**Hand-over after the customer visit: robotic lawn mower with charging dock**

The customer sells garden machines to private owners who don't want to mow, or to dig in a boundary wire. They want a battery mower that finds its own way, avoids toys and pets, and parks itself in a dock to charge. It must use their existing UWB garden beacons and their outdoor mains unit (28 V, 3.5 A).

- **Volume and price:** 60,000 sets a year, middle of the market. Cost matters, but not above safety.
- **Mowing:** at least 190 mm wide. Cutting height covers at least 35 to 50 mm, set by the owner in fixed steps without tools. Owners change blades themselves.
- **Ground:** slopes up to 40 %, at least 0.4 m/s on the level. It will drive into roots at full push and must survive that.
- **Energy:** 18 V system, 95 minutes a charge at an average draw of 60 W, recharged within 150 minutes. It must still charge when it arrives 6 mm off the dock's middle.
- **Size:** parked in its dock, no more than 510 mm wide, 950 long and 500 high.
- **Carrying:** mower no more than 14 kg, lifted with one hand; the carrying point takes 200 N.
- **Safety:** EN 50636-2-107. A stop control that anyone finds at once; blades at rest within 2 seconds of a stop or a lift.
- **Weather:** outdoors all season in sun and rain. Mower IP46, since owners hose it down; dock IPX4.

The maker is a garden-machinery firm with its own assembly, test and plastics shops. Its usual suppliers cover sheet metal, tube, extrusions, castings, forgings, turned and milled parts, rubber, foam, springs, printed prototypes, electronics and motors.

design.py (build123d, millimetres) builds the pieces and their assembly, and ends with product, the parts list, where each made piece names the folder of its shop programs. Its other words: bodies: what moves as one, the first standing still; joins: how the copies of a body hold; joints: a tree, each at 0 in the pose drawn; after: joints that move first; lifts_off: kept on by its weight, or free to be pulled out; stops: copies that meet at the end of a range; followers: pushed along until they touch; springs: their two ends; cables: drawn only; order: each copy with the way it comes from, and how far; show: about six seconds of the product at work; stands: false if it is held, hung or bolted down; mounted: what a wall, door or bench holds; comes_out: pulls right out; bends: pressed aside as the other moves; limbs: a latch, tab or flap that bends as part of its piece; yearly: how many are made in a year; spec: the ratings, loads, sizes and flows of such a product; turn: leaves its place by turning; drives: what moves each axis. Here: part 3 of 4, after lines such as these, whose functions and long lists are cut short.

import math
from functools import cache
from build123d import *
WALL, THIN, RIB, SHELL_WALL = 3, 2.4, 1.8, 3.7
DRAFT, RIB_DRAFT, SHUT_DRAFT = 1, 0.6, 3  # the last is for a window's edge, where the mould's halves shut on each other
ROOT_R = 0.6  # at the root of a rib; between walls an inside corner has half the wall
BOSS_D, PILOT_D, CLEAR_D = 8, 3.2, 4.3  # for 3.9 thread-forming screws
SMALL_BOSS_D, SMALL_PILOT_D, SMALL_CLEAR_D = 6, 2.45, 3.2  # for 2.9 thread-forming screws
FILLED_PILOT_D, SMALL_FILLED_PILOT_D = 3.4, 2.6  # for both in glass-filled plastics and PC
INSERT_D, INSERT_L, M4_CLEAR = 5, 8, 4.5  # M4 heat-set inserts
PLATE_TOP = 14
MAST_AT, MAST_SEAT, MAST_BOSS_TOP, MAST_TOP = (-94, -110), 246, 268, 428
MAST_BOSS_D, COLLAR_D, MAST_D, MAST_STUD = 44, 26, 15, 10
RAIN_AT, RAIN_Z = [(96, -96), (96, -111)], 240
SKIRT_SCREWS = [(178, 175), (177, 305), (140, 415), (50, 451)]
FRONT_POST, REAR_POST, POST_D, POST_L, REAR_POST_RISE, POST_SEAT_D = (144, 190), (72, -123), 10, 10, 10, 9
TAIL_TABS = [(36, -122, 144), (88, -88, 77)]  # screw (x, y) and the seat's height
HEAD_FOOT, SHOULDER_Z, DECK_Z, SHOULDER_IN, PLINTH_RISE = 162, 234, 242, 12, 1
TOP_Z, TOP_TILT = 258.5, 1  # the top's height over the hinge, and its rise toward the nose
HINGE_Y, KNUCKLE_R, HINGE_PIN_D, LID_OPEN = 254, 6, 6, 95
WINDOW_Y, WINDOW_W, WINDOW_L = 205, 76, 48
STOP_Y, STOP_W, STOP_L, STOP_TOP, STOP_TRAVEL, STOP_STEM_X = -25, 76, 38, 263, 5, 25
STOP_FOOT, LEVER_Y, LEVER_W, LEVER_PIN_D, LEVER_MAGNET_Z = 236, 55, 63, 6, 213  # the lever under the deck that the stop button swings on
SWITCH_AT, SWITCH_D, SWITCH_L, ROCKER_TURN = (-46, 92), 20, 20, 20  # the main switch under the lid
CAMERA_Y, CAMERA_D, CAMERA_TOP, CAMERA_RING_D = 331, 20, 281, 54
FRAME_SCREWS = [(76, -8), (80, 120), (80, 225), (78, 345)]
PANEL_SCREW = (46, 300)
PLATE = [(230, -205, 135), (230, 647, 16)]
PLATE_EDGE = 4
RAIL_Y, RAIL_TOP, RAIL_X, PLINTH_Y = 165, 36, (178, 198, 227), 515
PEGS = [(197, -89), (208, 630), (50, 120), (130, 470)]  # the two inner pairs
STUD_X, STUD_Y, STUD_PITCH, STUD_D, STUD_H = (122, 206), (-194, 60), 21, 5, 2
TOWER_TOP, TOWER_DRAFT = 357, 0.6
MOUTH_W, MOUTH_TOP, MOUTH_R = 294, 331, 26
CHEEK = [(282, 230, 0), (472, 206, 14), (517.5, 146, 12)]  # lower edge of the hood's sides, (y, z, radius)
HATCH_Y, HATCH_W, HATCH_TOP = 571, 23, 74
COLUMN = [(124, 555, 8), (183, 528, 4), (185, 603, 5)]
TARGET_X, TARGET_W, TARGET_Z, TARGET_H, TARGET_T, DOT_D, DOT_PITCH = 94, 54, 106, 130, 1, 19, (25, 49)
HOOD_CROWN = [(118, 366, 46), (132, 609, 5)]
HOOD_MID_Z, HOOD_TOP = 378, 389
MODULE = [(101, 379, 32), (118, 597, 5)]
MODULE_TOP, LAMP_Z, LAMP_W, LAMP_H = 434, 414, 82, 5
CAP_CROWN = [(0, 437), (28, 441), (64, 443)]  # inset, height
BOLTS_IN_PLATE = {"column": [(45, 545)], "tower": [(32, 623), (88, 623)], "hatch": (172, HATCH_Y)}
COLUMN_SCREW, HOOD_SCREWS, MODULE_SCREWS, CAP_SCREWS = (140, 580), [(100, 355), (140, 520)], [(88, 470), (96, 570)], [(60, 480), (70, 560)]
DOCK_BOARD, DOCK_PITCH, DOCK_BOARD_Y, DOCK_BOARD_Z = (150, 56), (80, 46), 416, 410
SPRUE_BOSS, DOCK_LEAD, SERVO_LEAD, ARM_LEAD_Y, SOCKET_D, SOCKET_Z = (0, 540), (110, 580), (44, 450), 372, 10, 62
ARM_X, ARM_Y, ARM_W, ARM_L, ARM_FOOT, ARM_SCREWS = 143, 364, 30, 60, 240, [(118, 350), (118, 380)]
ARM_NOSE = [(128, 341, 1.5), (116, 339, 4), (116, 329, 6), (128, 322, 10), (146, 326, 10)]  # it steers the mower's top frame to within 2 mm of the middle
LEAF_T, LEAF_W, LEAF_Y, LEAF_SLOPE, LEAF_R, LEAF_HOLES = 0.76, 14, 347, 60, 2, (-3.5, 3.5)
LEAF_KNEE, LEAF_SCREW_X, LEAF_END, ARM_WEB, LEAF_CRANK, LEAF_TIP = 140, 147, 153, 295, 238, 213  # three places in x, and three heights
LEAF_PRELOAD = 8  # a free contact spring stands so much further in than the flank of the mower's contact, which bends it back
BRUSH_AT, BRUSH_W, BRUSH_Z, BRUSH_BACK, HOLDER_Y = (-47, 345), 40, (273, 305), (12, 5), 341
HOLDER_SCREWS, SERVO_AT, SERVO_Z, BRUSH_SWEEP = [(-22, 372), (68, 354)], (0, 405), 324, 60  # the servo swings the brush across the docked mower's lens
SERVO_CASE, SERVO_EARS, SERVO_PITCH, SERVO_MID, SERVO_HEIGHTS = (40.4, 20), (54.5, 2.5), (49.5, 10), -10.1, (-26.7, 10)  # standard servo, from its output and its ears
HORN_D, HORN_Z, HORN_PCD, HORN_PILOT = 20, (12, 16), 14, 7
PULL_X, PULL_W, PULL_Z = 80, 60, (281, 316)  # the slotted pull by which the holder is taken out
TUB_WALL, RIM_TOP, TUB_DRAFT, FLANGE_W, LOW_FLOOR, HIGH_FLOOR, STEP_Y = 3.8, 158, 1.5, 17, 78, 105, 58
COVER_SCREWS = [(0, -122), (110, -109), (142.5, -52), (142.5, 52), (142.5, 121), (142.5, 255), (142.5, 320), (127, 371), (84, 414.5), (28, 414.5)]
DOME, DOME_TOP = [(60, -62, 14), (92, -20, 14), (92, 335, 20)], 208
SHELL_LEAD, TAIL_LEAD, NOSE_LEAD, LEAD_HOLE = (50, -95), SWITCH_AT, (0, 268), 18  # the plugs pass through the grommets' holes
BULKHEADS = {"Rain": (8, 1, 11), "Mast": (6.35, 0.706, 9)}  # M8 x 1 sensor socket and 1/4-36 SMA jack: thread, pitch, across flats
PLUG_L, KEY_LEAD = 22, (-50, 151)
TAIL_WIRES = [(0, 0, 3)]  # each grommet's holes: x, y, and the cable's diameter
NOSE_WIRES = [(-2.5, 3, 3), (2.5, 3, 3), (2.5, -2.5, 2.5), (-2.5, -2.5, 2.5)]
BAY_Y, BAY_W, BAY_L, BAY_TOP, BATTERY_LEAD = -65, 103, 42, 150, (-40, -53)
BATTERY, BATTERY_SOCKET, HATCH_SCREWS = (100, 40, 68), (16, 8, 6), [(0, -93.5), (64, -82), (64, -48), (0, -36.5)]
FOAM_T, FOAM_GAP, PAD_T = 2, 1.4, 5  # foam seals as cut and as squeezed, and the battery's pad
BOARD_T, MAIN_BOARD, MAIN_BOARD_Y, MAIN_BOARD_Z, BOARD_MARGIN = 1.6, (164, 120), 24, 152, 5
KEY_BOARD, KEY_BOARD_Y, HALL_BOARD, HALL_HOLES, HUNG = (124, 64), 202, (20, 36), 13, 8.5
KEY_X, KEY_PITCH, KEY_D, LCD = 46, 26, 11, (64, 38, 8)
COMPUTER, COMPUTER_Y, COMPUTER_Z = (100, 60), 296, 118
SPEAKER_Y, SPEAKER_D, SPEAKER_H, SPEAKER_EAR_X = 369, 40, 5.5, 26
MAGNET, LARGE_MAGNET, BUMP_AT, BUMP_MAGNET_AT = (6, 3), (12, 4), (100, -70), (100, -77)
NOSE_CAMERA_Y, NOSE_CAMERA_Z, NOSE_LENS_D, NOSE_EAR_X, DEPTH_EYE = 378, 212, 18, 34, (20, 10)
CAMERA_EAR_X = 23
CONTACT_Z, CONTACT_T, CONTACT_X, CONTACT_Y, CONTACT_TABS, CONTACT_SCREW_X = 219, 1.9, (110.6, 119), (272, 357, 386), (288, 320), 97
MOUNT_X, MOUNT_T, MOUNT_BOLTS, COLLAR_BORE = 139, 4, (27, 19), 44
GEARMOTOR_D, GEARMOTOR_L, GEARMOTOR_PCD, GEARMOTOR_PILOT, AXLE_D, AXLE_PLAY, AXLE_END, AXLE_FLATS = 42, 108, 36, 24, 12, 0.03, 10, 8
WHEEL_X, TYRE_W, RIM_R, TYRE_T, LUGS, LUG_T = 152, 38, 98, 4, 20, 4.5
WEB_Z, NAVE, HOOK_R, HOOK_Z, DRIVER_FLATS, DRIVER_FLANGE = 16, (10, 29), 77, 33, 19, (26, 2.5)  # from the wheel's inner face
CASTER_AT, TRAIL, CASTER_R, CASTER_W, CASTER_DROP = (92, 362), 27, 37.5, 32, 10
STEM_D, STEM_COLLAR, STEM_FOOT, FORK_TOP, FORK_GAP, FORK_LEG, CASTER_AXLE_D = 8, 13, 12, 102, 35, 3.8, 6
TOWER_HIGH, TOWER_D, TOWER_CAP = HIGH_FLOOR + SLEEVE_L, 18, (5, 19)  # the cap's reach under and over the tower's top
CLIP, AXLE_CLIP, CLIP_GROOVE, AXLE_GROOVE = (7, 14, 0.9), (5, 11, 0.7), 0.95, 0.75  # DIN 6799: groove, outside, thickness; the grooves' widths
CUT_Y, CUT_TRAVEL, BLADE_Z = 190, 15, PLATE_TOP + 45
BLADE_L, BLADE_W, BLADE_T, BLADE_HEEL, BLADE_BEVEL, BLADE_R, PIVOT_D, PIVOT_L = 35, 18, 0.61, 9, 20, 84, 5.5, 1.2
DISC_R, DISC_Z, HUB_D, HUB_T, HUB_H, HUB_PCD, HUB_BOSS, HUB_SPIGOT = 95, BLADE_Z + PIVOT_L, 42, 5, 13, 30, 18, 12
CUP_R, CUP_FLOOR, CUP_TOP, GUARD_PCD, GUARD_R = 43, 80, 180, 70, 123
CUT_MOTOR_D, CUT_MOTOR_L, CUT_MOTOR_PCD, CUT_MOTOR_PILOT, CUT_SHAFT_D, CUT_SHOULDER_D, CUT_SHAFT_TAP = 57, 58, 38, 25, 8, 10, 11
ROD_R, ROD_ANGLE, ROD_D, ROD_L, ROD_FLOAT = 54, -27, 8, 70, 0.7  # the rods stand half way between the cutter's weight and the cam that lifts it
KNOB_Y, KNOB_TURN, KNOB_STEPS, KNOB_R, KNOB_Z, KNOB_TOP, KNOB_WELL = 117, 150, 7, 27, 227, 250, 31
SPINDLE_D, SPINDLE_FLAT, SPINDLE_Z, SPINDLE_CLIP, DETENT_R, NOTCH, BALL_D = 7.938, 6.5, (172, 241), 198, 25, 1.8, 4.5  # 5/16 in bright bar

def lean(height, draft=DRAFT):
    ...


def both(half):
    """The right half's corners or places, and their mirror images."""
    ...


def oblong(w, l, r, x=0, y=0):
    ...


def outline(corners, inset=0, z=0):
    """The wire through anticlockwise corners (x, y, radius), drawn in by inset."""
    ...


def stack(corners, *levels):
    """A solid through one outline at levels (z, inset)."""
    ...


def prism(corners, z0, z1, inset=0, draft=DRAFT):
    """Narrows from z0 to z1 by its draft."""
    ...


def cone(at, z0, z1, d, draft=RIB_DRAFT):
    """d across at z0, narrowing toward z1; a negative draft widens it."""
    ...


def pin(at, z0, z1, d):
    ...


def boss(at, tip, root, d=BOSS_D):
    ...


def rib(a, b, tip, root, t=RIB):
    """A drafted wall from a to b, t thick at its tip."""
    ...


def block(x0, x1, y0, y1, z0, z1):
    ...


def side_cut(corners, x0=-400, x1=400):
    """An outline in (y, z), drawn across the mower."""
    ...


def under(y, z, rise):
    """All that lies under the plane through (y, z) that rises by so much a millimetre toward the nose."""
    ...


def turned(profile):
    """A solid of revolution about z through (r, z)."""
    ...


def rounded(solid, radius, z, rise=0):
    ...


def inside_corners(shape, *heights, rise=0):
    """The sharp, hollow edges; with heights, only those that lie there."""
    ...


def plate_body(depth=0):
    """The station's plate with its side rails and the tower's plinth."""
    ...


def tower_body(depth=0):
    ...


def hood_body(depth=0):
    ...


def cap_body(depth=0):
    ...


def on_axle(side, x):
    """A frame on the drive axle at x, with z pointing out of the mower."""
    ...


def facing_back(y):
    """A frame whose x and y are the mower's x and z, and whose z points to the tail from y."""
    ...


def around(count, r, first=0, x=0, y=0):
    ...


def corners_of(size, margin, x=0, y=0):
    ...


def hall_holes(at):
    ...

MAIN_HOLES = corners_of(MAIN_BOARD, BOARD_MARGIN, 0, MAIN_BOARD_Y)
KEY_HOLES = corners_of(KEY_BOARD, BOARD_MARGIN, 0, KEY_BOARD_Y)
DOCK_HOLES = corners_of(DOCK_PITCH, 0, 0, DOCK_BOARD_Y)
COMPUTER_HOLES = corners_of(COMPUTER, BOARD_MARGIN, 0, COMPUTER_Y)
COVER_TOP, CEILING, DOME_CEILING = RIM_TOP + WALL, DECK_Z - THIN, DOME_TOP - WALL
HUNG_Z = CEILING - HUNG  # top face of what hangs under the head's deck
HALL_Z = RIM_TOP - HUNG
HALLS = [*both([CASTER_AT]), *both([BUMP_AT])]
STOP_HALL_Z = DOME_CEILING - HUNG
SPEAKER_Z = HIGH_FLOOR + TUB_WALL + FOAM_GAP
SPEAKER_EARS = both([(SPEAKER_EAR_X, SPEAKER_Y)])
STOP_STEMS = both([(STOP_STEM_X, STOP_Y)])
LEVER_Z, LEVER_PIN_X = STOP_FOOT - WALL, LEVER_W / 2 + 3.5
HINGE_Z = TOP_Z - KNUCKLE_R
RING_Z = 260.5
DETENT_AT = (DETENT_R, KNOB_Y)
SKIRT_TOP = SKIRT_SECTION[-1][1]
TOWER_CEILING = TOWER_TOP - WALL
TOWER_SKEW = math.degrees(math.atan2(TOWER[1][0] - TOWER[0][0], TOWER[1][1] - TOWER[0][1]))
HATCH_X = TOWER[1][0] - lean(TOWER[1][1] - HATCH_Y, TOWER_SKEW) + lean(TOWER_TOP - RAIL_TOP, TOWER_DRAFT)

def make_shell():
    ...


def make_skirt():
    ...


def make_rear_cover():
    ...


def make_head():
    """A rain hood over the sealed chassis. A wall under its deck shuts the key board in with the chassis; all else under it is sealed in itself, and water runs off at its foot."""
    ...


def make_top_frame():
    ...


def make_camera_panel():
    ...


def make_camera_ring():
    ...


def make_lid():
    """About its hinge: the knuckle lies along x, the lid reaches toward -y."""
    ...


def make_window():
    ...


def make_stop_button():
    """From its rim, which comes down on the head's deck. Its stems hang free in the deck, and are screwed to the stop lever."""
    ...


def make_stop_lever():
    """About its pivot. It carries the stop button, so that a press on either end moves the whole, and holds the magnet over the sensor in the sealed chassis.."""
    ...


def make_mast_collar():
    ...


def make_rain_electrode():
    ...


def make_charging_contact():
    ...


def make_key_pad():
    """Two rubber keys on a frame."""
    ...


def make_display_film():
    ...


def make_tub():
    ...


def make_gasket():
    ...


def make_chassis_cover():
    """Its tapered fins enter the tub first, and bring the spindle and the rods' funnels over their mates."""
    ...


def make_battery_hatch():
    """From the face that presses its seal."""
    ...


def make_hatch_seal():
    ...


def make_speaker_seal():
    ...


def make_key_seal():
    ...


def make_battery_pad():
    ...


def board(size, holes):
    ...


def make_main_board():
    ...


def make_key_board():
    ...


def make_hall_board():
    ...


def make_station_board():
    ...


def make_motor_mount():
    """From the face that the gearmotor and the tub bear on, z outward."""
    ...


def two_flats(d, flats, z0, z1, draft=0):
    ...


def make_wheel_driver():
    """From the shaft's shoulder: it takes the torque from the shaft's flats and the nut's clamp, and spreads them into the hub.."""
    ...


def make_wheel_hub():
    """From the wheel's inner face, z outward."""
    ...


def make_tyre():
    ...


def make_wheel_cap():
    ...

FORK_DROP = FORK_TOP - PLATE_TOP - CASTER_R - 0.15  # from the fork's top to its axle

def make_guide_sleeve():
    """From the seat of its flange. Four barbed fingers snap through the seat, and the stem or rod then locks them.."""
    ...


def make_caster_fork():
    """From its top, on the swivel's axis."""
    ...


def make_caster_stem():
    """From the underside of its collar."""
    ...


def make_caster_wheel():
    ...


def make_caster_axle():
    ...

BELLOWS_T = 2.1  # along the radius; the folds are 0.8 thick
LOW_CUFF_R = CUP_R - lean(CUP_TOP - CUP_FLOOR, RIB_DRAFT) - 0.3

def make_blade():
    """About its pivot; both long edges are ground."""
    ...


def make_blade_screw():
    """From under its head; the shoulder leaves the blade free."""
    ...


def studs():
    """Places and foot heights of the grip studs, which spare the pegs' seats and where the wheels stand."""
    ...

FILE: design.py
def make_station_plate():
    nose, tail = PLATE[1][1], PLATE[0][1]
    seat = PLATE_EDGE + 2
    with BuildPart() as ribs:
        add([rib((x, tail), (x, nose), 0, RAIL_TOP) for x in (-186, -158, -100, -20, 20, 100, 158, 186)])
        add([rib((-235, y), (235, y), 0, RAIL_TOP) for y in range(-150, 620, 50)])
        add(plate_body(1.5), mode=Mode.INTERSECT)
    with BuildPart() as seats:
        add([Pos(*p) * turned([(0, 0), (10.5, 0), (19, PLATE_TOP - 1), (19.5, RAIL_TOP), (0, RAIL_TOP)]) for p in both(PEGS)])
        add(plate_body(1.5), mode=Mode.INTERSECT)
    bolts = [*both(BOLTS_IN_PLATE["column"]), *both(BOLTS_IN_PLATE["tower"]), BOLTS_IN_PLATE["hatch"]]
    with BuildPart() as plate:
        add(plate_body())
        add([cone(p, p[2] - 1.5, p[2] + STUD_H, STUD_D + 1.5, 30) for p in studs()])
        add([plate_body(WALL), under(0, 0, 0)], mode=Mode.SUBTRACT)
        add(ribs.part)
        add(seats.part)
        add([turned([(0, -1), (7, -1), (7, WALL), (9, WALL), (16, PLATE_TOP), (16.5, 40), (0, 40)]).moved(Pos(*p)) for p in both(PEGS)], mode=Mode.SUBTRACT)
        add([boss(p, RAIL_TOP - 14, RAIL_TOP - 1) for p in bolts])
        add([cone(p, RAIL_TOP + 1, RAIL_TOP - 12, PILOT_D) for p in bolts], mode=Mode.SUBTRACT)
    return plate.part


def doorway(w, top, r, middle=0, foot=0):
    """The corners of an opening in a wall's foot, w wide at its top; its sides lean for the mould"""
    return [(middle + x, z, radius) for x, z, radius in both([(w / 2 + lean(top - foot, SHUT_DRAFT), foot, 0), (w / 2, top, r)])]


def tower_openings():
    """Under the cheeks, for the cable hatch, and the mouth."""
    y, z, _ = CHEEK[-1]
    cheek = [(CHEEK[0][0], 0, 0), (y + lean(z, SHUT_DRAFT), 0, 0), *CHEEK[::-1]]  # its rear edge leans for the mould
    return [side_cut(cheek), side_cut(doorway(HATCH_W, HATCH_TOP, 3, HATCH_Y), 150, 250), Solid.extrude(facing_back(280) * Face(outline(doorway(MOUTH_W, MOUTH_TOP, MOUTH_R))), (0, 80, 0))]


def feet(name, way):
    """Gusseted feet for the named screws, which stand behind (1) or before (-1) their wall."""
    return [s for x, y in both(BOLTS_IN_PLATE[name]) for s in (prism(oblong(20, 22, 2, x, y - 3 * way), RAIL_TOP, RAIL_TOP + WALL),
                                                               *[rib((x + v, y - 12 * way), (x + v, y + 5 * way), RAIL_TOP + 16, RAIL_TOP + 1) for v in (-8, 8)])]


def make_tower():
    standing = [*both(ARM_SCREWS), *HOLDER_SCREWS]
    with BuildPart() as tower:
        add(tower_body())
        add(feet("tower", 1))
        add(rounded(tower_body(WALL), WALL / 2, TOWER_CEILING), mode=Mode.SUBTRACT)
        add(tower_openings(), mode=Mode.SUBTRACT)
        add([rib((-181, v), (181, v), TOWER_CEILING - 10, TOWER_CEILING + 1) for v in (420, 480)])
        add([*[boss(p, TOWER_TOP + 9, TOWER_TOP - 1) for p in standing], boss(SPRUE_BOSS, TOWER_TOP + 9, TOWER_TOP - 1, 4)])
        add([cone(p, TOWER_CEILING - 1, TOWER_TOP + 7.5, PILOT_D) for p in standing], mode=Mode.SUBTRACT)
        add([pin(p, 350, 360, CLEAR_D) for p in both([COLUMN_SCREW, *HOOD_SCREWS])], mode=Mode.SUBTRACT)
        add([pin(p, 350, 360, 10) for p in [DOCK_LEAD, SERVO_LEAD, *both([(ARM_X, ARM_LEAD_Y)])]], mode=Mode.SUBTRACT)
        add([pin(p, 30, 40, CLEAR_D) for p in both(BOLTS_IN_PLATE["tower"])], mode=Mode.SUBTRACT)
    return tower.part


def column_body(depth=0):
    levels = [(RAIL_TOP - depth, depth), (TOWER_CEILING - depth, depth + lean(TOWER_CEILING - RAIL_TOP, TOWER_DRAFT))]
    return Solid.make_loft([outline(both([(x, y, max(r, inset + 2.5)) for x, y, r in COLUMN]), inset, z) for z, inset in levels], ruled=True)


def column_notch():
    """Behind the cable hatch."""
    return side_cut(doorway(36, HATCH_TOP + 4, 4, HATCH_Y), 175, 250)


def make_column():
    """The tower's inner wall, which carries the docking targets."""
    with BuildPart() as column:
        add(column_body())
        add(feet("column", -1))
        add([rounded(column_body(WALL), WALL / 2, TOWER_CEILING - WALL), column_notch()], mode=Mode.SUBTRACT)
        add([boss(p, TOWER_CEILING - 14, TOWER_CEILING - 1) for p in both([COLUMN_SCREW])])
        add([*[cone(p, TOWER_TOP, TOWER_CEILING - 12, PILOT_D) for p in both([COLUMN_SCREW])], pin(DOCK_LEAD, 340, 360, 10), *[pin(p, 30, 40, CLEAR_D) for p in both(BOLTS_IN_PLATE["column"])]], mode=Mode.SUBTRACT)
    return column.part


TARGET_DOTS = [(s * DOT_PITCH[0] / 2, t * DOT_PITCH[1]) for s in (-1, 1) for t in (-1, 0, 1)]


def make_target():
    """A light plate."""
    with BuildPart() as target:
        with BuildSketch():
            RectangleRounded(TARGET_W, TARGET_H, 3)
            with Locations(*TARGET_DOTS):
                Circle(DOT_D / 2, mode=Mode.SUBTRACT)
        extrude(amount=TARGET_T)
    return target.part


def socket_hole():
    return Plane.YZ * pin((2, SOCKET_Z - RAIL_TOP), -8, 3, SOCKET_D + 0.3)


def make_cable_hatch():
    """From the middle of its outer lower edge."""
    x = BOLTS_IN_PLATE["hatch"][0] - HATCH_X
    with BuildPart() as hatch:
        add(prism(oblong(WALL, 2 * HATCH_W, 0, -WALL / 2), 0, HATCH_TOP - RAIL_TOP, draft=0.55))
        add(side_cut(doorway(HATCH_W - 1, HATCH_TOP - RAIL_TOP - 0.4, 3, foot=-1)), mode=Mode.INTERSECT)
        add(prism(oblong(5 - x, 16, 1, (x - 7) / 2), 0, WALL))  # foot
        add([socket_hole(), pin((x, lean(x, -TOWER_SKEW) * -1), -1, 4, CLEAR_D)], mode=Mode.SUBTRACT)
    return hatch.part


def make_hood_cover():
    with BuildPart() as bosses:
        add([boss(p, TOWER_TOP, 400) for p in both(HOOD_SCREWS)])
        add(hood_body(1.2), mode=Mode.INTERSECT)
    with BuildPart() as pilots:
        add([cone(p, TOWER_TOP - 0.5, 400, PILOT_D) for p in both(HOOD_SCREWS)])
        add(hood_body(THIN), mode=Mode.INTERSECT)
    back, ceiling = HOOD_CROWN[1][1] - WALL + 0.1, HOOD_TOP - WALL + 0.1
    cove = side_cut([(300, 300, 0), (back + lean(ceiling - 300, 7), 300, 0), (back, ceiling, WALL), (300, ceiling, 0)])  # rounds the square corner along the back
    with BuildPart() as hood:
        add(hood_body())
        add([hood_body(WALL) & cove, prism(oblong(150, 170, 10, 0, 495), HOOD_TOP - 5, HOOD_TOP + 1, draft=0)], mode=Mode.SUBTRACT)
        add(bosses.part)
        add(pilots.part, mode=Mode.SUBTRACT)
        add([pin(p, HOOD_TOP - 5, HOOD_TOP + 1, CLEAR_D) for p in both(MODULE_SCREWS)], mode=Mode.SUBTRACT)
    return hood.part


def lamp_slot(play=0, y0=370, y1=390):
    return facing_back(0) * prism(oblong(LAMP_W, LAMP_H, LAMP_H / 2 - 0.1, 0, LAMP_Z), -y0, -y1, play, 0)


def make_top_module():
    ceiling, cup = MODULE_TOP - THIN, MODULE_TOP - 6
    with BuildPart() as module:
        add([prism(both(HOOD_CROWN), HOOD_TOP, HOOD_TOP + 2.2, 1), stack(both(MODULE), (HOOD_TOP + 1, -5), (HOOD_TOP + 4, -1.5), (HOOD_TOP + 9, -0.6), (MODULE_TOP, 0))])
        fillet(inside_corners(module.part, HOOD_TOP + 2.2), THIN / 2)
        add(rounded(stack(both(MODULE), (HOOD_TOP - 1, -2), (HOOD_TOP + 3, 1), (HOOD_TOP + 9, THIN - 0.6), (ceiling, THIN)), THIN / 2, ceiling), mode=Mode.SUBTRACT)
        # bosses, and the cups that take the cap's
        add([*[boss(p, HOOD_TOP, ceiling + 1) for p in both(MODULE_SCREWS)], *[boss(p, DOCK_BOARD_Z + BOARD_T, ceiling + 1, SMALL_BOSS_D) for p in DOCK_HOLES], *[boss(p, cup - THIN, ceiling + 1, 12) for p in both(CAP_SCREWS)]])
        add([*[s for p in both(MODULE_SCREWS) for s in (cone(p, HOOD_TOP - 1, HOOD_TOP + 13, FILLED_PILOT_D), cone(p, MODULE_TOP + 1, HOOD_TOP + 15.5, 5))], *[cone(p, DOCK_BOARD_Z, ceiling, SMALL_FILLED_PILOT_D + 0.05) for p in DOCK_HOLES]], mode=Mode.SUBTRACT)
        add([*[boss(p, cup, MODULE_TOP + 1, 7.5) for p in both(CAP_SCREWS)], *[pin(p, 420, 430, SMALL_CLEAR_D) for p in both(CAP_SCREWS)]], mode=Mode.SUBTRACT)
        add(lamp_slot(), mode=Mode.SUBTRACT)
    return module.part


def make_lamp_lens():
    with BuildPart() as lens:
        with BuildSketch():
            RectangleRounded(LAMP_W - 0.1, LAMP_H - 0.1, LAMP_H / 2 - 0.15)
        extrude(amount=THIN)
        with BuildSketch():  # flange
            RectangleRounded(LAMP_W + 5, LAMP_H + 5, 2)
        extrude(amount=-1.5)
    return lens.part


def make_station_cap():
    with BuildPart() as bosses:
        add([boss(p, MODULE_TOP - 6, 450, SMALL_BOSS_D) for p in both(CAP_SCREWS)])
        add(cap_body(1.2), mode=Mode.INTERSECT)
    with BuildPart() as cap:
        add(cap_body())
        add(rounded(cap_body(THIN), THIN / 2, CAP_CROWN[0][1] - THIN * 0.8), mode=Mode.SUBTRACT)
        add([boss(p, MODULE_TOP - 6, MODULE_TOP + 1, SMALL_BOSS_D) for p in both(CAP_SCREWS)])
        add(bosses.part)
        add([cone(p, MODULE_TOP - 7, MODULE_TOP + 6.5, SMALL_PILOT_D) for p in both(CAP_SCREWS)], mode=Mode.SUBTRACT)
    return cap.part

def make_right_contact_arm():
    """The right one; it hangs under the hood, centres the mower with its nose, and carries a contact spring."""
    (x, y0), (_, y1), outer, nose = *ARM_SCREWS, ARM_X + ARM_W / 2, ARM_Y + ARM_L / 2
    plan = [(outer, nose - ARM_L + 4, 8), (outer, nose, 5), (outer - ARM_W, nose, 5), *ARM_NOSE]
    with BuildPart() as arm:
        add([prism(plan, TOWER_CEILING, ARM_FOOT, draft=RIB_DRAFT), prism(oblong(22, y1 - y0 + 14, 4, x + 4, (y0 + y1) / 2), TOWER_CEILING, TOWER_CEILING - WALL)])
        fillet(inside_corners(arm.part, TOWER_CEILING - WALL), THIN / 2)
        add([rib((x - 5, y), (outer - ARM_W + 1.5, y), TOWER_CEILING - 25, TOWER_CEILING - 1, 2.2) for y in (y0 + 9, y1 - 9)])
        fillet(inside_corners(arm.part).filter_by_position(Axis.Z, TOWER_CEILING - 24, TOWER_CEILING), ROOT_R)
        add([rounded(prism(plan, mouth, web, wall, RIB_DRAFT), THIN / 2, web) for mouth, web, wall in ((TOWER_CEILING + 1, ARM_WEB + THIN, THIN), (ARM_FOOT - 1, ARM_WEB, 3.2))], mode=Mode.SUBTRACT)
        add(prism(oblong(SMALL_BOSS_D, LEAF_W - 1, 2.8, LEAF_SCREW_X, LEAF_Y), ARM_WEB + 11, ARM_WEB + 1, draft=-RIB_DRAFT))
        add([*[cone((LEAF_SCREW_X, LEAF_Y + v), ARM_WEB - 1, ARM_WEB + 9.8, SMALL_PILOT_D) for v in LEAF_HOLES], pin((ARM_X, ARM_LEAD_Y), ARM_WEB - 1, ARM_WEB + 4, 5), *[pin(p, 340, 360, CLEAR_D) for p in ARM_SCREWS]], mode=Mode.SUBTRACT)
    return arm.part


def make_left_contact_arm():
    with BuildPart() as arm:
        add(make_right_contact_arm())
        mirror(about=Plane.YZ, mode=Mode.REPLACE)
    return arm.part


LEAF_RUN = CONTACT_X[1] - 0.2 + LEAF_T / 2 - LEAF_KNEE  # to the land that presses on the mower's contact
LEAF_LAND = LEAF_CRANK - lean(LEAF_RUN, 90 - LEAF_SLOPE)
LEAF_LINE = [(LEAF_END - LEAF_KNEE, -LEAF_T / 2), (0, -LEAF_T / 2), (0, LEAF_CRANK - ARM_WEB), (LEAF_RUN, LEAF_LAND - ARM_WEB), (LEAF_RUN, LEAF_TIP - ARM_WEB)]
LEAF_FREE = round(math.degrees(math.atan(LEAF_PRELOAD / (ARM_WEB - CONTACT_Z))), 1)  # the knee is formed so far short of square, and the free leg leans toward the mower


def make_contact_spring():
    """From its knee under the arm's web, as it sits on the docked mower: bent back by LEAF_PRELOAD."""
    with BuildPart() as spring:
        with BuildSketch(Plane.XZ):
            with BuildLine():
                FilletPolyline(*LEAF_LINE, radius=LEAF_R + LEAF_T / 2)
            trace(line_width=LEAF_T)
        extrude(amount=LEAF_W / 2, both=True)
        add([pin((LEAF_SCREW_X - LEAF_KNEE, y), -1, 1, SMALL_CLEAR_D) for y in LEAF_HOLES], mode=Mode.SUBTRACT)
    return spring.part


SERVO_HOLES = corners_of(SERVO_PITCH, 0, SERVO_MID)
SERVO_SCREWS = [(SERVO_AT[0] + x, SERVO_AT[1] + y) for x, y in SERVO_HOLES if x < 0 or y < 0]  # the servo's lead leaves where a fourth post would stand
HORN_HOLES, BRUSH_HOLES = around(2, HORN_PCD / 2), both([(10, 13)])
BRUSH_SEAT = (BRUSH_AT[0] - SERVO_AT[0], BRUSH_AT[1] - SERVO_AT[1])
BRUSH_SCREWS = [(BRUSH_SEAT[0] + x, BRUSH_SEAT[1] + y) for x, y in BRUSH_HOLES]


def pull_slot(y0, y1):
    return facing_back(0) * prism(oblong(PULL_W - 16, 13, 6, PULL_X, sum(PULL_Z) / 2 + 3), -y0, -y1, draft=0)


def make_brush_holder():
    """A plate under the hood that carries the brush's servo, with a slotted pull at its right."""
    left, right, low, floor, (x, y) = PULL_X - PULL_W / 2, PULL_X + PULL_W / 2, PULL_Z[0], TOWER_CEILING - WALL, SERVO_AT
    face = [(left - 1, floor + 1, 0), (left, low, 10), (right - 1, low, 5), (right, floor + 1, 0)]
    plan = [(right + 0.5, HOLDER_Y - 1, 1), (right + 0.5, HOLDER_Y + 6, 1), (PULL_X + 4, HOLDER_Y + 6, 3), (PULL_X + 4, HOLDER_Y + 24, 6), (x + 24, y + 11, 6), (x - 44, y + 11, 5), (x - 44, HOLDER_Y + 24, 10), (left - 10, HOLDER_Y - 1, 10)]
    with BuildPart() as holder:
        add(rib((left - 5, HOLDER_Y + 1.5), (right + 5, HOLDER_Y + 1.5), low - 1, floor + 1, THIN))
        add(facing_back(HOLDER_Y - 5) * prism(face, 0, -15, draft=0), mode=Mode.INTERSECT)
        add(pull_slot(HOLDER_Y - 5, HOLDER_Y + 10), mode=Mode.SUBTRACT)
        # the plate, and the servo's posts
        add(prism(plan, floor, TOWER_CEILING))
        add([boss(p, SERVO_Z, floor + 1, BOSS_D - 0.4) for p in SERVO_SCREWS])
        add(rib(*[p for p in SERVO_SCREWS if p[0] < x], SERVO_Z + 1, floor + 1, 2.4))
        add([cone(p, *ends) for p in SERVO_SCREWS for ends in ((SERVO_Z - 1, SERVO_Z + 13, PILOT_D), (TOWER_CEILING + 1, SERVO_Z + 15, 4.4))], mode=Mode.SUBTRACT)
        add([pin(p, 345, 360, CLEAR_D) for p in HOLDER_SCREWS], mode=Mode.SUBTRACT)
    return holder.part


def make_brush_arm():
    """About the servo's axis, from its underside."""
    (x, y), half, hub = BRUSH_SEAT, BRUSH_W / 2, HORN_D / 2 + 4
    front = y - BRUSH_BACK[0] / 2
    plan = [(x + half, front, 3), (x + half, y + 12, 6), (hub, -hub / 2, 10), (hub, hub, 12), (-hub, hub, 12), (-hub, -4, 10), (x - half, y + 20, 6), (x - half, front, 3)]
    with BuildPart() as arm:
        add(prism(plan, 0, WALL + 4.5))
        add(prism(plan, WALL, WALL + 6, RIB + 0.2, -DRAFT), mode=Mode.SUBTRACT)
        add([rib((x - half + 3, front + 1.4), (x + half - 3, front + 1.4), 17, 1), *[boss(p, 9, 1, SMALL_BOSS_D) for p in BRUSH_SCREWS]])
        add([pin((0, 0), -1, 4, HORN_PILOT + 0.1), *[pin(p, -1, 4, SMALL_CLEAR_D) for p in HORN_HOLES], *[cone(p, -1, 7.8, SMALL_PILOT_D) for p in BRUSH_SCREWS]], mode=Mode.SUBTRACT)
    return arm.part


# ---------------------------------------------------------------- bought parts


def revolved(*profile):
    with BuildPart() as part:
        with BuildSketch(Plane.XZ):
            Polygon(*profile, align=None)
        revolve(axis=Axis.Z)
    return part.part


def pan_screw(d, length, head_d, head_h, point):
    with BuildPart() as screw:
        tip = [(0.1 * d, -length), (d / 2, 0.8 * d - length)] if point else [(0.38 * d, -length), (d / 2, 0.12 * d - length)]
        add(turned([(0, -length), *tip, (d / 2, 0), (head_d / 2, 0), (head_d / 2, 0.55 * head_h), (0.32 * head_d, head_h), (0, head_h)]))
        with Locations((0, 0, head_h)):
            for angle in (0, 90):
                Box(0.5 * head_d, 0.2 * d, head_h, rotation=(0, 0, angle), mode=Mode.SUBTRACT)
    return screw.part


def make_screw():
    return pan_screw(3.9, 13, 7.4, 3.2, True)


def make_small_screw():
    return pan_screw(2.9, 9.5, 5.5, 2.4, True)


def make_machine_screw(d, length):
    return pan_screw(d, length, {3: 5.6, 4: 8}[d], {3: 2.4, 4: 3.1}[d], False)


def make_set_screw():
    with BuildPart() as screw:
        add(turned([(0, -5), (1.55, -5), (2, -4.5), (2, 0), (0, 0)]))
        with BuildSketch():
            RegularPolygon(1, 6, major_radius=False)
        extrude(amount=-2, mode=Mode.SUBTRACT)
    return screw.part


def make_nut(d, flats, h, collar=0):
    with BuildPart() as nut:
        with BuildSketch():
            RegularPolygon(flats / 2, 6, major_radius=False)
        extrude(amount=h)
        if collar:
            add(cone((0, 0), h, h + collar, flats - 0.8, 20))
        Hole(d / 2)
    return nut.part


def make_ring(bore, outside, z0, z1):
    return revolved((bore / 2, z0), (outside / 2, z0), (outside / 2, z1), (bore / 2, z1))


def make_round(d, length):
    return revolved((0, 0), (d / 2 - 0.2, 0), (d / 2, 0.2), (d / 2, length - 0.2), (d / 2 - 0.2, length), (0, length))


def make_e_clip(groove, outside, thickness):
    with BuildPart() as clip:
        with BuildSketch():
            Circle(outside / 2)
            Circle(groove / 2, mode=Mode.SUBTRACT)
            Polygon((0, 0.42 * groove), (0, -0.42 * groove), (outside / 2, -0.45 * groove), (outside / 2, 0.45 * groove), align=None, mode=Mode.SUBTRACT)
        extrude(amount=thickness)
    return clip.part


def make_o_ring(bore, cord):
    with BuildPart() as seal:
        Torus((bore + cord) / 2, cord / 2)
    return seal.part


def make_shaft_seal():
    """12 x 22 x 7, from its air side."""
    return revolved((10.65, 0), (11, 0.7), (11, 6.3), (10.65, 7), (9.7, 7), (9.6, 2), (8.1, 2), (7.75, 3), (8.5, 4.5), (8.5, 6.2), (7.6, 6.65), (6, 5), (7.45, 2), (7.55, 0))


def make_tower_cap():
    """From the top of the caster's tower, which it is stretched over."""
    r, (skirt, top) = TOWER_D / 2 - 0.2, TOWER_CAP
    return revolved((r, -skirt), (r + 1.2, -skirt), (r + 1.2, top + 0.2), (r + 0.2, top + 1.2), (0, top + 1.2), (0, top), (r, top))


def make_grommet(wires):
    """Each cable is laid in from the side through a slit, with its plug already on; the panel squeezes the slits shut."""
    r = 0.53 * LEAD_HOLE + 0.3
    with BuildPart() as grommet:
        add(turned([(0, 2), (r + 1.3, 2), (r + 1.8, 0), (r, 0), (r, -WALL), (r + 0.5, -WALL), (r - 1.2, -WALL - 3), (0, -WALL - 3)]))
        add([pin(w, -7, 3, w[2]) for w in wires], mode=Mode.SUBTRACT)
        add([Location((x, y, 0), (0, 0, math.degrees(math.atan2(y, x)))) * block(0, LEAD_HOLE, -0.05, 0.05, -7, 3) for x, y, _ in wires], mode=Mode.SUBTRACT)
    return grommet.part


def make_bulkhead(d, pitch, flats):
    """From the panel, which the O-ring in its flange seals."""
    with BuildPart() as socket:
        add(make_nut(d, flats + 1, 2))
        add(pin((0, 0), -10, 9, d))
    return socket.part


def make_bulkhead_plug(d, pitch, flats):
    return revolved((d / 2, 3), (flats / 2, 3), (flats / 2, 12), (flats / 2 - 1, 13), (2.5, PLUG_L), (0, PLUG_L), (0, 9), (d / 2, 9))


def make_switch():
    """From the panel, which its gasket seals; it snaps in."""
    r = SWITCH_D / 2
    return revolved((0, -SWITCH_L), (r - 1.5, -SWITCH_L), (r, -12), (r + 0.6, -THIN - 0.6), (r + 0.6, -THIN), (r, -THIN), (r, 0), (r + 1.5, 0), (r + 1.3, 1.6), (r - 1.5, 2), (r - 1.5, -6), (0, -6))


def make_rocker():
    with BuildPart() as rocker:
        Sphere(SWITCH_D / 2 - 1.6)
        add(side_cut([(-9, -2, 0), (9, -2, 0), (9, 5, 0), (0, 3.4, 0), (-9, 5, 0)]), mode=Mode.INTERSECT)
    return rocker.part


def make_tie():
    r = LOW_CUFF_R + BELLOWS_T - 0.15
    with BuildPart() as tie:
        add([make_ring(2 * r, 2 * r + 2.4, 0, 4.8), block(-3.5, 3.5, r + 0.2, r + 5.5, -0.8, 5.6)])
    return tie.part


def make_servo():
    """From the face of its ears, about its output."""
    low, high = SERVO_HEIGHTS
    with BuildPart() as case:
        add([prism(oblong(*SERVO_CASE, 1, SERVO_MID), low, high, draft=0), prism(oblong(SERVO_EARS[0], SERVO_CASE[1], 1.6, SERVO_MID), 0, SERVO_EARS[1], draft=0), pin((0, 0), high, high + 1.6, 13)])
        add([pin((0, 0), high - 2, high + 2, 6), *[pin(p, -1, 4, 4.4) for p in SERVO_HOLES]], mode=Mode.SUBTRACT)
    return case.part


def make_servo_horn():
    """The output with the round horn that is screwed to its spline."""
    low, face = HORN_Z
    with BuildPart() as horn:
        add([pin((0, 0), SERVO_HEIGHTS[1] - 1.9, low, 5.9), pin((0, 0), low, face, HORN_D), pin((0, 0), face, face + 2, HORN_PILOT)])
        add([pin(p, low, face, 3) for p in HORN_HOLES], mode=Mode.SUBTRACT)
    return horn.part


def make_buffer():
    return revolved((2, 0), (POST_D / 2, 0), (POST_D / 2, POST_L), (2, POST_L), (2, POST_L + 9.5), (1.5, POST_L + 10), (0, POST_L + 10), (0, 4.5), (2, 4.5))


PLUNGER_L, BALL_Z = 16, NOTCH - BALL_D / math.sqrt(2) - 0.01  # the ball's centre when it lies in a notch of the knob


def make_plunger_body():
    with BuildPart() as body:
        add(turned([(2.22, 0), (3.4, 0), (4, -0.6), (4, 0.6 - PLUNGER_L), (3.4, -PLUNGER_L), (0, -PLUNGER_L), (0, -9.9), (2.3, -9.9), (2.3, -0.27), (2.22, -0.27)]))
        add(block(-5, 5, -0.6, 0.6, -PLUNGER_L, 1.5 - PLUNGER_L), mode=Mode.SUBTRACT)
    return body.part


def make_plunger_ball():
    with BuildPart() as ball:
        Sphere(BALL_D / 2)
    return ball.part


GEARMOTOR_HOLES, CUT_MOTOR_HOLES = around(4, GEARMOTOR_PCD / 2), around(4, CUT_MOTOR_PCD / 2, 45)
SHOULDER, NAVE_END = WHEEL_X + NAVE[0] - MOUNT_X, WHEEL_X + NAVE[1] - MOUNT_X


def make_gearmotor():
    """Gearbox, motor and sensor cap, from the flange face."""
    r = GEARMOTOR_D / 2
    with BuildPart() as case:
        add(turned([(0, -GEARMOTOR_L), (r - 2, -GEARMOTOR_L), (r - 1, 1 - GEARMOTOR_L), (r - 1, 12 - GEARMOTOR_L), (r, 12 - GEARMOTOR_L), (r, -50), (r - 1, -50), (r - 1, -48), (r, -48), (r, 0),
                    (GEARMOTOR_PILOT / 2, 0), (GEARMOTOR_PILOT / 2, 2), (10, 2), (10, 0), (AXLE_D / 2 + 0.05, 0), (AXLE_D / 2 + 0.05, -20), (0, -20)]))
        add([pin(p, 0, -8, 3) for p in GEARMOTOR_HOLES], mode=Mode.SUBTRACT)
    return case.part


def make_gearmotor_shaft():
    """Ground to 12 f7: the bearing slides up to the collar, so that no press loads the gearbox. A 15 degree lead-in opens the seal's lip."""
    r, seat = AXLE_D / 2, (AXLE_D - AXLE_PLAY) / 2
    with BuildPart() as shaft:
        add(turned([(0, -19.9), (r, -19.9), (r, 0.3), (r + 1, 0.3), (r + 1, 2), (seat, 2), (seat, SHOULDER - 1.5), (seat - 0.4, SHOULDER), (0, SHOULDER)]))
        add([two_flats(AXLE_END, AXLE_FLATS, SHOULDER, NAVE_END - 0.5), pin((0, 0), NAVE_END - 0.5, NAVE_END + 12.5, 8)])
    return shaft.part


def make_cutter_motor():
    r = CUT_MOTOR_D / 2
    with BuildPart() as case:
        add(turned([(0, CUT_MOTOR_L), (r - 3, CUT_MOTOR_L), (r, CUT_MOTOR_L - 3), (r, 0), (CUT_MOTOR_PILOT / 2, 0), (CUT_MOTOR_PILOT / 2, -2), (CUT_SHOULDER_D / 2 + 0.05, -2), (CUT_SHOULDER_D / 2 + 0.05, 45), (0, 45)]))
        add([pin(p, 0, 9, 4) for p in CUT_MOTOR_HOLES], mode=Mode.SUBTRACT)
    return case.part


CUT_SHAFT_END, CUT_SHOULDER = [DISC_Z + z - CUP_FLOOR for z in (-1.5, HUB_H)]


def make_cutter_shaft():
    """An end screw draws the hub against its shoulder; the flat takes the set screw."""
    r, end = CUT_SHAFT_D / 2, CUT_SHAFT_END
    with BuildPart() as shaft:
        add(turned([(0, end), (r - 0.4, end), (r, end + 0.4), (r, CUT_SHOULDER), (CUT_SHOULDER_D / 2, CUT_SHOULDER), (CUT_SHOULDER_D / 2, 44.9), (0, 44.9)]))
        add([block(-5, 5, -5, -3.5, end + 3, CUT_SHOULDER - 1), pin((0, 0), end, end + CUT_SHAFT_TAP, 4)], mode=Mode.SUBTRACT)
    return shaft.part


def make_battery():
    """Two rows of five cells in a sleeve, the protection board at one end and the socket on top."""
    w, l, h = BATTERY
    with BuildPart() as pack:
        with BuildSketch():
            with GridLocations(18.6, 18.6, 5, 2):
                Circle(10.2)
            RectangleRounded(w, l - 10, 4)
        extrude(amount=h)
        add(prism(oblong(*BATTERY_SOCKET[:2], 1, BATTERY_LEAD[0], BATTERY_LEAD[1] - BAY_Y), h - 1, h + BATTERY_SOCKET[2], draft=0))
    return pack.part


def make_computer():
    with BuildPart() as module:
        add(board(COMPUTER, corners_of(COMPUTER, BOARD_MARGIN)))
        add([block(-32, 32, -25, 25, BOARD_T, 8), *[block(x - 0.75, x + 0.75, -25, 25, 8, 26) for x in range(-30, 31, 6)]])
        add([block(s * 42 - 4, s * 42 + 4, -15, 15, BOARD_T, 8) for s in (-1, 1)])
    return module.part


def make_panoramic_camera():
    """From the top of its ears."""
    top, r = CAMERA_TOP - HUNG_Z, CAMERA_D / 2
    with BuildPart() as camera:
        add([block(-16, 16, -16, 16, -14, 4), prism(oblong(2 * CAMERA_EAR_X + 8, 10, 3), 0, -BOARD_T, draft=0)])
        add(turned([(0, 4), (r, 4), (r, top - 8), (r - 1, top - 7), (r - 1.5, top - 3), (r - 3, top - 1), (r - 6, top), (0, top)]))
        add([pin(p, 1, -3, SMALL_CLEAR_D) for p in both([(CAMERA_EAR_X, 0)])], mode=Mode.SUBTRACT)
    return camera.part


def make_nose_camera():
    with BuildPart() as camera:
        add([block(-28, 28, -10, 12, -12, 12), prism(oblong(2 * NOSE_EAR_X + 8, 10, 3), 12, 12 - BOARD_T, draft=0)])
        add([Plane.XZ * cone((0, 0), -11, -20, NOSE_LENS_D, 0), Plane.XZ * cone((0, 0), -20, -22, NOSE_LENS_D - 2, 55), Plane.XZ * pin((DEPTH_EYE[0], 0), -11, -18.5, DEPTH_EYE[1])])
        add([pin(p, 13, 9, SMALL_CLEAR_D) for p in both([(NOSE_EAR_X, 0)])], mode=Mode.SUBTRACT)
    return camera.part


def make_display():
    with BuildPart() as display:
        Box(LCD[0], LCD[1], HUNG - 0.1, align=(Align.CENTER, Align.CENTER, Align.MIN))
    return display.part


def make_speaker():
    """From its rim, facing down; a strap across its back carries the ears."""
    r = SPEAKER_D / 2
    with BuildPart() as speaker:
        add(turned([(r - 2.6, 0), (r, 0), (r, 2.5), (16, 3.5), (8.5, 3.5), (8.5, SPEAKER_H), (0, SPEAKER_H), (0, 2), (r - 2.6, 0.7)]))
        add(prism(oblong(2 * SPEAKER_EAR_X + 8, 10, 3), SPEAKER_H, SPEAKER_H + BOARD_T, draft=0))
        add([pin(p, 0, 9, SMALL_CLEAR_D) for p in both([(SPEAKER_EAR_X, 0)])], mode=Mode.SUBTRACT)
    return speaker.part


def make_mast():
    """From the seat in its collar: stud, foot, ribbed neck and whip."""
    h, r = MAST_TOP - MAST_SEAT - 3, MAST_D / 2
    ribs = [p for k in range(6) for p in ((r, 52 + 7 * k), (r + 1.2, 54 + 7 * k), (r + 1.2, 55.5 + 7 * k), (r, 57.5 + 7 * k))]
    return revolved((0, -14), (MAST_STUD / 2, -14), (MAST_STUD / 2, 0), (9.5, 0), (9.5, 24), (r + 0.8, 26), (r + 0.8, 50), *ribs, (r + 0.6, 95), (r, h - 1.5), (r - 1.5, h), (0, h))


TUFT_D, TUFT_PITCH, TUFT_MAT = 1.5, (2.6, 3), (36, 9, 1)


def make_brush():
    """From the top of its back."""
    deep, thick = BRUSH_BACK
    with BuildPart() as brush:
        add([block(-BRUSH_W / 2, BRUSH_W / 2, -deep / 2, deep / 2, -thick, 0), block(-15, 15, 0, BRUSH_HOLES[0][1] + 5, -WALL, 0)])
        add([prism(oblong(*TUFT_MAT[:2], 0), -thick - 1, TUFT_MAT[2] - thick, draft=0), *[pin(p, -4, 1, SMALL_CLEAR_D) for p in BRUSH_HOLES]], mode=Mode.SUBTRACT)
    return brush.part


def make_bristles():
    """From the top of the brush's back."""
    root = -BRUSH_BACK[1]
    with BuildPart() as bristles:
        add(prism(oblong(*TUFT_MAT[:2], 0), root, root + TUFT_MAT[2], draft=0))
        add([pin((k * TUFT_PITCH[0], row * TUFT_PITCH[1]), root, BRUSH_Z[0] - BRUSH_Z[1] + abs(k * TUFT_PITCH[0]) / 4, TUFT_D) for k in range(-6, 7) for row in (-1, 0, 1)])
    return bristles.part


def make_socket():
    return revolved((3, 0.8), (SOCKET_D / 2 + 0.8, 0.8), (SOCKET_D / 2 + 0.8, 0), (SOCKET_D / 2, 0), (SOCKET_D / 2, -16), (0, -16), (0, -9), (3, -9))


STOP_SPRING = (14, 0.9, STOP_TOP - THIN - DECK_Z)  # outside, wire, fitted length


def make_stop_spring():
    outside, wire, length = STOP_SPRING
    return make_ring(outside - 2 * wire, outside, 0, length)


# ---------------------------------------------------------------- places


def down(p, z):
    """For a screw that is driven from above, its head on z."""
    return Location((p[0], p[1], z))


def up(p, z):
    return Location((p[0], p[1], z), (180, 0, 0))


def axle(side, x, p=(0, 0), turn=0):
    return on_axle(side, x).location * Location((*p, 0), (0, 0, turn))


SIDES = (1, -1)  # right, left
CUT, KNOB, CASTERS, MAST_LEAD = (0, CUT_Y), (0, KNOB_Y), both([CASTER_AT]), both([SHELL_LEAD])[1]
HATCH_Z = LOW_FLOOR - FOAM_GAP
BATTERY_Z = LOW_FLOOR + 0.5
HUB_Z = DISC_Z + WALL
PIVOTS = around(3, BLADE_R, 90, *CUT)
LID_AT = Location((0, HINGE_Y, HINGE_Z), (TOP_TILT, 0, 0))
HATCH_AT = Location((HATCH_X, HATCH_Y, RAIL_TOP), (0, 0, -TOWER_SKEW))
LEAVES = [Location((s * LEAF_KNEE, LEAF_Y, ARM_WEB), (0, 0, 90 - 90 * s)) for s in SIDES]
CASTER_AXLES = [Location((x, y - TRAIL, FORK_TOP - FORK_DROP), (0, 90, 0)) for x, y in CASTERS]
SCREWS = {
    "column": [down(p, RAIL_TOP + WALL) for p in both(BOLTS_IN_PLATE["column"])],
    "cable hatch": [down(BOLTS_IN_PLATE["hatch"], RAIL_TOP + WALL)],
    "tower foot": [down(p, RAIL_TOP + WALL) for p in both(BOLTS_IN_PLATE["tower"])],
    "tower top": [down(p, TOWER_TOP) for p in both([COLUMN_SCREW])],
    "hood": [up(p, TOWER_CEILING) for p in both(HOOD_SCREWS)],
    "module": [up(p, HOOD_TOP - WALL) for p in both(MODULE_SCREWS)],
    "arms": [up(p, TOWER_CEILING - WALL) for p in [*both(ARM_SCREWS), *HOLDER_SCREWS]],
    "mounts": [axle(s, MOUNT_X + MOUNT_T, p) for s in SIDES for p in corners_of([2 * v for v in MOUNT_BOLTS], 0)],
    "guard": [up(p, CUP_FLOOR - 1 - WALL) for p in around(4, GUARD_PCD / 2, 0, *CUT)],
    "battery hatch": [up(p, HATCH_Z - WALL) for p in both(HATCH_SCREWS)],
    "cover": [down(p, COVER_TOP) for p in both(COVER_SCREWS)],
    "skirt": [up(p, SKIRT_TOP - WALL) for p in both(SKIRT_SCREWS)],
    "rear cover": [up(p, p[2] - WALL) for p in both(TAIL_TABS)],
    "stop": [up(p, LEVER_Z) for p in STOP_STEMS],
    "servo": [up(p, SERVO_Z - SERVO_EARS[1]) for p in SERVO_SCREWS]}
SMALL_SCREWS = {
    "cap": [up(p, MODULE_TOP - 6 - THIN) for p in both(CAP_SCREWS)],
    "station board": [up(p, DOCK_BOARD_Z) for p in DOCK_HOLES],
    "right spring": [up((LEAF_SCREW_X, LEAF_Y + y), ARM_WEB - LEAF_T) for y in LEAF_HOLES],
    "left spring": [up((-LEAF_SCREW_X, LEAF_Y + y), ARM_WEB - LEAF_T) for y in LEAF_HOLES],
    "brush": [Pos(*SERVO_AT) * up(p, BRUSH_Z[1] - WALL) for p in BRUSH_SCREWS],
    "tub boards": [*[down(p, MAIN_BOARD_Z + BOARD_T) for p in MAIN_HOLES], *[down(p, COMPUTER_Z + BOARD_T) for p in COMPUTER_HOLES]],
    "speaker": [down(p, SPEAKER_Z + SPEAKER_H + BOARD_T) for p in SPEAKER_EARS],
    "halls": [*[up(p, HALL_Z - BOARD_T) for at in HALLS for p in hall_holes(at)], *[up(p, STOP_HALL_Z - BOARD_T) for p in hall_holes((0, STOP_Y))]],
    "under deck": [*[up(p, HUNG_Z - BOARD_T) for p in [*KEY_HOLES, *both([(CAMERA_EAR_X, CAMERA_Y)])]], *[up(p, NOSE_CAMERA_Z + 12 - BOARD_T) for p in both([(NOSE_EAR_X, NOSE_CAMERA_Y)])]],
    "contacts": [up(p, CONTACT_Z) for p in both([(CONTACT_SCREW_X - 1, y) for y in CONTACT_TABS])],
    "top": [up(p, CEILING) for p in both([*FRAME_SCREWS, PANEL_SCREW])]}

# Plugs on the boards, (x, y) from each board's middle
MAIN_PLUGS = {"battery": (52, -53), "switch": (66, -55), "charge": (73, -38), "thermistor": (-26, -55), "rain": (-38, -55), "stop": (-54, -55), "keys": (-73, -38), "computer": (8, 52), "cutter": (-36, 52), "cutter halls": (-58, 53),
              **{f"{side} {name}": (s * 73, y) for s, side in zip(SIDES, ("right", "left")) for name, y in (("motor", -15), ("halls", 6), ("bump", 24), ("lift", 40))}}
KEY_PLUG = (-40, -28)
DOCK_PLUGS = {"supply": (28, 13), "contacts": (-28, 13), "servo": (52, 22)}


if __name__ == "__main__":
    here = Location()
    screw, small_screw, m4x10, m4x8, m4x20, m3x10 = make_screw(), make_small_screw(), *[make_machine_screw(*s) for s in ((4, 10), (4, 8), (4, 20), (3, 10))]
    insert, magnet, clip, small_clip = make_ring(4, INSERT_D, -INSERT_L, 0), make_round(*MAGNET), make_e_clip(*CLIP), make_e_clip(*AXLE_CLIP)
    target, spring, contact, electrode, key_pad, hall_board = make_target(), make_contact_spring(), make_charging_contact(), make_rain_electrode(), make_key_pad(), make_hall_board()
    mount, gearmotor, shaft, seal, mount_ring = make_motor_mount(), make_gearmotor(), make_gearmotor_shaft(), make_shaft_seal(), make_o_ring(45, 2)
    outer_ring, inner_ring, washer, nut = make_ring(16.4, 24, 0, 6), make_ring(12, 15.8, 0, 6), make_ring(8.4, 24, 0, 2), make_nut(8, 13, 6.8, 2.4)
    driver, hub, tyre, cap = make_wheel_driver(), make_wheel_hub(), make_tyre(), make_wheel_cap()
    fork, stem, caster, caster_axle, tower_cap = make_caster_fork(), make_caster_stem(), make_caster_wheel(), make_caster_axle(), make_tower_cap()
    blade, blade_screw, rod, buffer, guide_sleeve = make_blade(), make_blade_screw(), make_round(ROD_D, ROD_L), make_buffer(), make_guide_sleeve()
    stop_spring, large_washer, thin_nut, large_magnet = make_stop_spring(), make_ring(4.3, 12, 0, 1), make_nut(MAST_STUD, 16, 5), make_round(*LARGE_MAGNET)
    m3x6, rain, aerial = make_machine_screw(3, 6), *BULKHEADS.values()
    target_face = COLUMN[0][1] + lean(TARGET_Z - RAIL_TOP, TOWER_DRAFT)
    assembly = Compound(children=[
        here * make_station_plate(),  # Station plate-1
        here * make_column(),  # Column-1
        *[Location((s * TARGET_X, target_face, TARGET_Z), (90 - TOWER_DRAFT, 0, 0)) * target for s in SIDES],  # Target
        HATCH_AT * make_cable_hatch(),  # Cable hatch-1
        HATCH_AT * Location((-0.2, 2, SOCKET_Z - RAIL_TOP), (0, 90, 0)) * make_socket(),  # Supply socket-1
        HATCH_AT * Location((lean(SOCKET_Z - RAIL_TOP - 9, 0.55) - WALL, 2, SOCKET_Z - RAIL_TOP), (0, -90, 0)) * thin_nut,  # Thin nut-1
        here * make_tower(),  # Tower-1
        here * make_hood_cover(),  # Hood cover-1
        here * make_top_module(),  # Top module-1
        Location((0, MODULE[0][1] + THIN - 0.29, LAMP_Z), (90 - DRAFT, 0, 0)) * make_lamp_lens(),  # Lamp lens-1
        here * make_station_cap(),  # Station cap-1
        down((0, DOCK_BOARD_Y), DOCK_BOARD_Z) * make_station_board(),  # Station board-1
        here * make_right_contact_arm(),  # Right contact arm-1
        here * make_left_contact_arm(),  # Left contact arm-1
        *[place * spring for place in LEAVES],  # Contact spring
        here * make_brush_holder(),  # Brush holder-1
        up(SERVO_AT, SERVO_Z) * make_servo(),  # Servo-1
        up(SERVO_AT, SERVO_Z) * make_servo_horn(),  # Servo horn-1
        down(SERVO_AT, BRUSH_Z[1]) * make_brush_arm(),  # Brush arm-1
        *[Pos(*SERVO_AT) * up(p, BRUSH_Z[1]) * m3x6 for p in HORN_HOLES],  # Horn screw
        down(BRUSH_AT, BRUSH_Z[1]) * make_brush(),  # Lens brush-1
        down(BRUSH_AT, BRUSH_Z[1]) * make_bristles(),  # Bristles-1
        here * make_tub(),  # Tub-1
        here * make_gasket(),  # Gasket-1
        here * make_chassis_cover(),  # Chassis cover-1
        down((0, BAY_Y), BATTERY_Z) * make_battery(),  # Battery-1

        down((0, BAY_Y), BATTERY_Z + BATTERY[2]) * make_battery_pad(),  # Battery pad-1
        down((0, BAY_Y), HATCH_Z) * make_battery_hatch(),  # Battery hatch-1
        down((0, BAY_Y), LOW_FLOOR - (FOAM_T + FOAM_GAP) / 2) * make_hatch_seal(),  # Hatch seal-1
        down((0, MAIN_BOARD_Y), MAIN_BOARD_Z) * make_main_board(),  # Main board-1
        down((0, COMPUTER_Y), COMPUTER_Z) * make_computer(),  # Vision computer-1
        *[up(p, HALL_Z) * Rot(Z=180 * (p[0] < 0)) * hall_board for p in HALLS],  # Hall board
        down((0, STOP_Y), STOP_HALL_Z - BOARD_T) * hall_board,  # Hall board-5
        down(SHELL_LEAD, COVER_TOP) * make_bulkhead(*rain),  # Rain socket-1
        up(SHELL_LEAD, RIM_TOP) * make_nut(rain[0], rain[2], 2.5),  # Rain socket nut-1
        down(SHELL_LEAD, COVER_TOP) * make_bulkhead_plug(*rain),  # Rain plug-1
        down(MAST_LEAD, COVER_TOP) * make_bulkhead(*aerial),  # Mast socket-1
        up(MAST_LEAD, RIM_TOP) * make_nut(aerial[0], aerial[2], 2.5),  # Mast socket nut-1
        down(MAST_LEAD, COVER_TOP) * make_bulkhead_plug(*aerial),  # Mast plug-1
        down(NOSE_LEAD, DOME_TOP) * make_grommet(NOSE_WIRES),  # Nose grommet-1
        down(TAIL_LEAD, DOME_TOP) * make_grommet(TAIL_WIRES),  # Tail grommet-1
        down((0, 0), DOME_TOP) * make_key_seal(),  # Key seal-1
        down(SWITCH_AT, DECK_Z) * make_switch(),  # Main switch-1
        Location((*SWITCH_AT, DECK_Z), (-ROCKER_TURN / 2, 0, 0)) * make_rocker(),  # Rocker-1
        down(DETENT_AT, DOME_TOP) * make_ring(0, 16, 0, 0.4),  # Vent membrane-1
        here * make_head(),  # Head-1
        here * make_top_frame(),  # Top frame-1
        here * make_camera_panel(),  # Camera panel-1
        down((0, CAMERA_Y), RING_Z) * make_camera_ring(),  # Camera ring-1
        down((0, CAMERA_Y), HUNG_Z) * make_panoramic_camera(),  # Panoramic camera-1
        down((0, CAMERA_Y), HUNG_Z + 4.78) * make_o_ring(CAMERA_D, 2),  # Camera O-ring-1
        down((0, NOSE_CAMERA_Y), NOSE_CAMERA_Z) * make_nose_camera(),  # Nose camera-1
        down((0, KEY_BOARD_Y), HUNG_Z - BOARD_T) * make_key_board(),  # Key board-1
        down((0, WINDOW_Y), HUNG_Z) * make_display(),  # Display-1
        down((0, WINDOW_Y), DECK_Z) * make_display_film(),  # Display film-1
        *[down((s * KEY_X, WINDOW_Y), CEILING) * key_pad for s in SIDES],  # Key pad
        down((0, SPEAKER_Y), SPEAKER_Z) * make_speaker(),  # Speaker-1
        down((0, SPEAKER_Y), SPEAKER_Z - (FOAM_T + FOAM_GAP) / 2) * make_speaker_seal(),  # Speaker seal-1
        Location((CONTACT_X[0], CONTACT_Y[0], CONTACT_Z)) * contact,  # Charging contact-1
        Location((-CONTACT_X[0], CONTACT_Y[0], CONTACT_Z + CONTACT_T), (0, 180, 0)) * contact,  # Charging contact-2
        LID_AT * make_lid(),  # Lid-1
        LID_AT * Location((0, WINDOW_Y - HINGE_Y, KNUCKLE_R - 2)) * make_window(),  # Window-1
        down((0, STOP_Y), DECK_Z + STOP_TRAVEL) * make_stop_button(),  # Stop button-1
        *[down(p, DECK_Z) * stop_spring for p in STOP_STEMS],  # Stop spring
        down((0, LEVER_Y), LEVER_Z) * make_stop_lever(),  # Stop lever-1
        here * make_shell(),  # Shell-1
        here * make_skirt(),  # Skirt-1
        here * make_rear_cover(),  # Rear cover-1
        down(MAST_AT, MAST_SEAT) * make_mast_collar(),  # Mast collar-1
        down(MAST_AT, MAST_SEAT + 3) * make_mast(),  # Mast-1
        up(MAST_AT, MAST_SEAT - THIN) * thin_nut,  # Thin nut-2
        *[down(p, RAIN_Z - 1) * electrode for p in RAIN_AT],  # Rain electrode
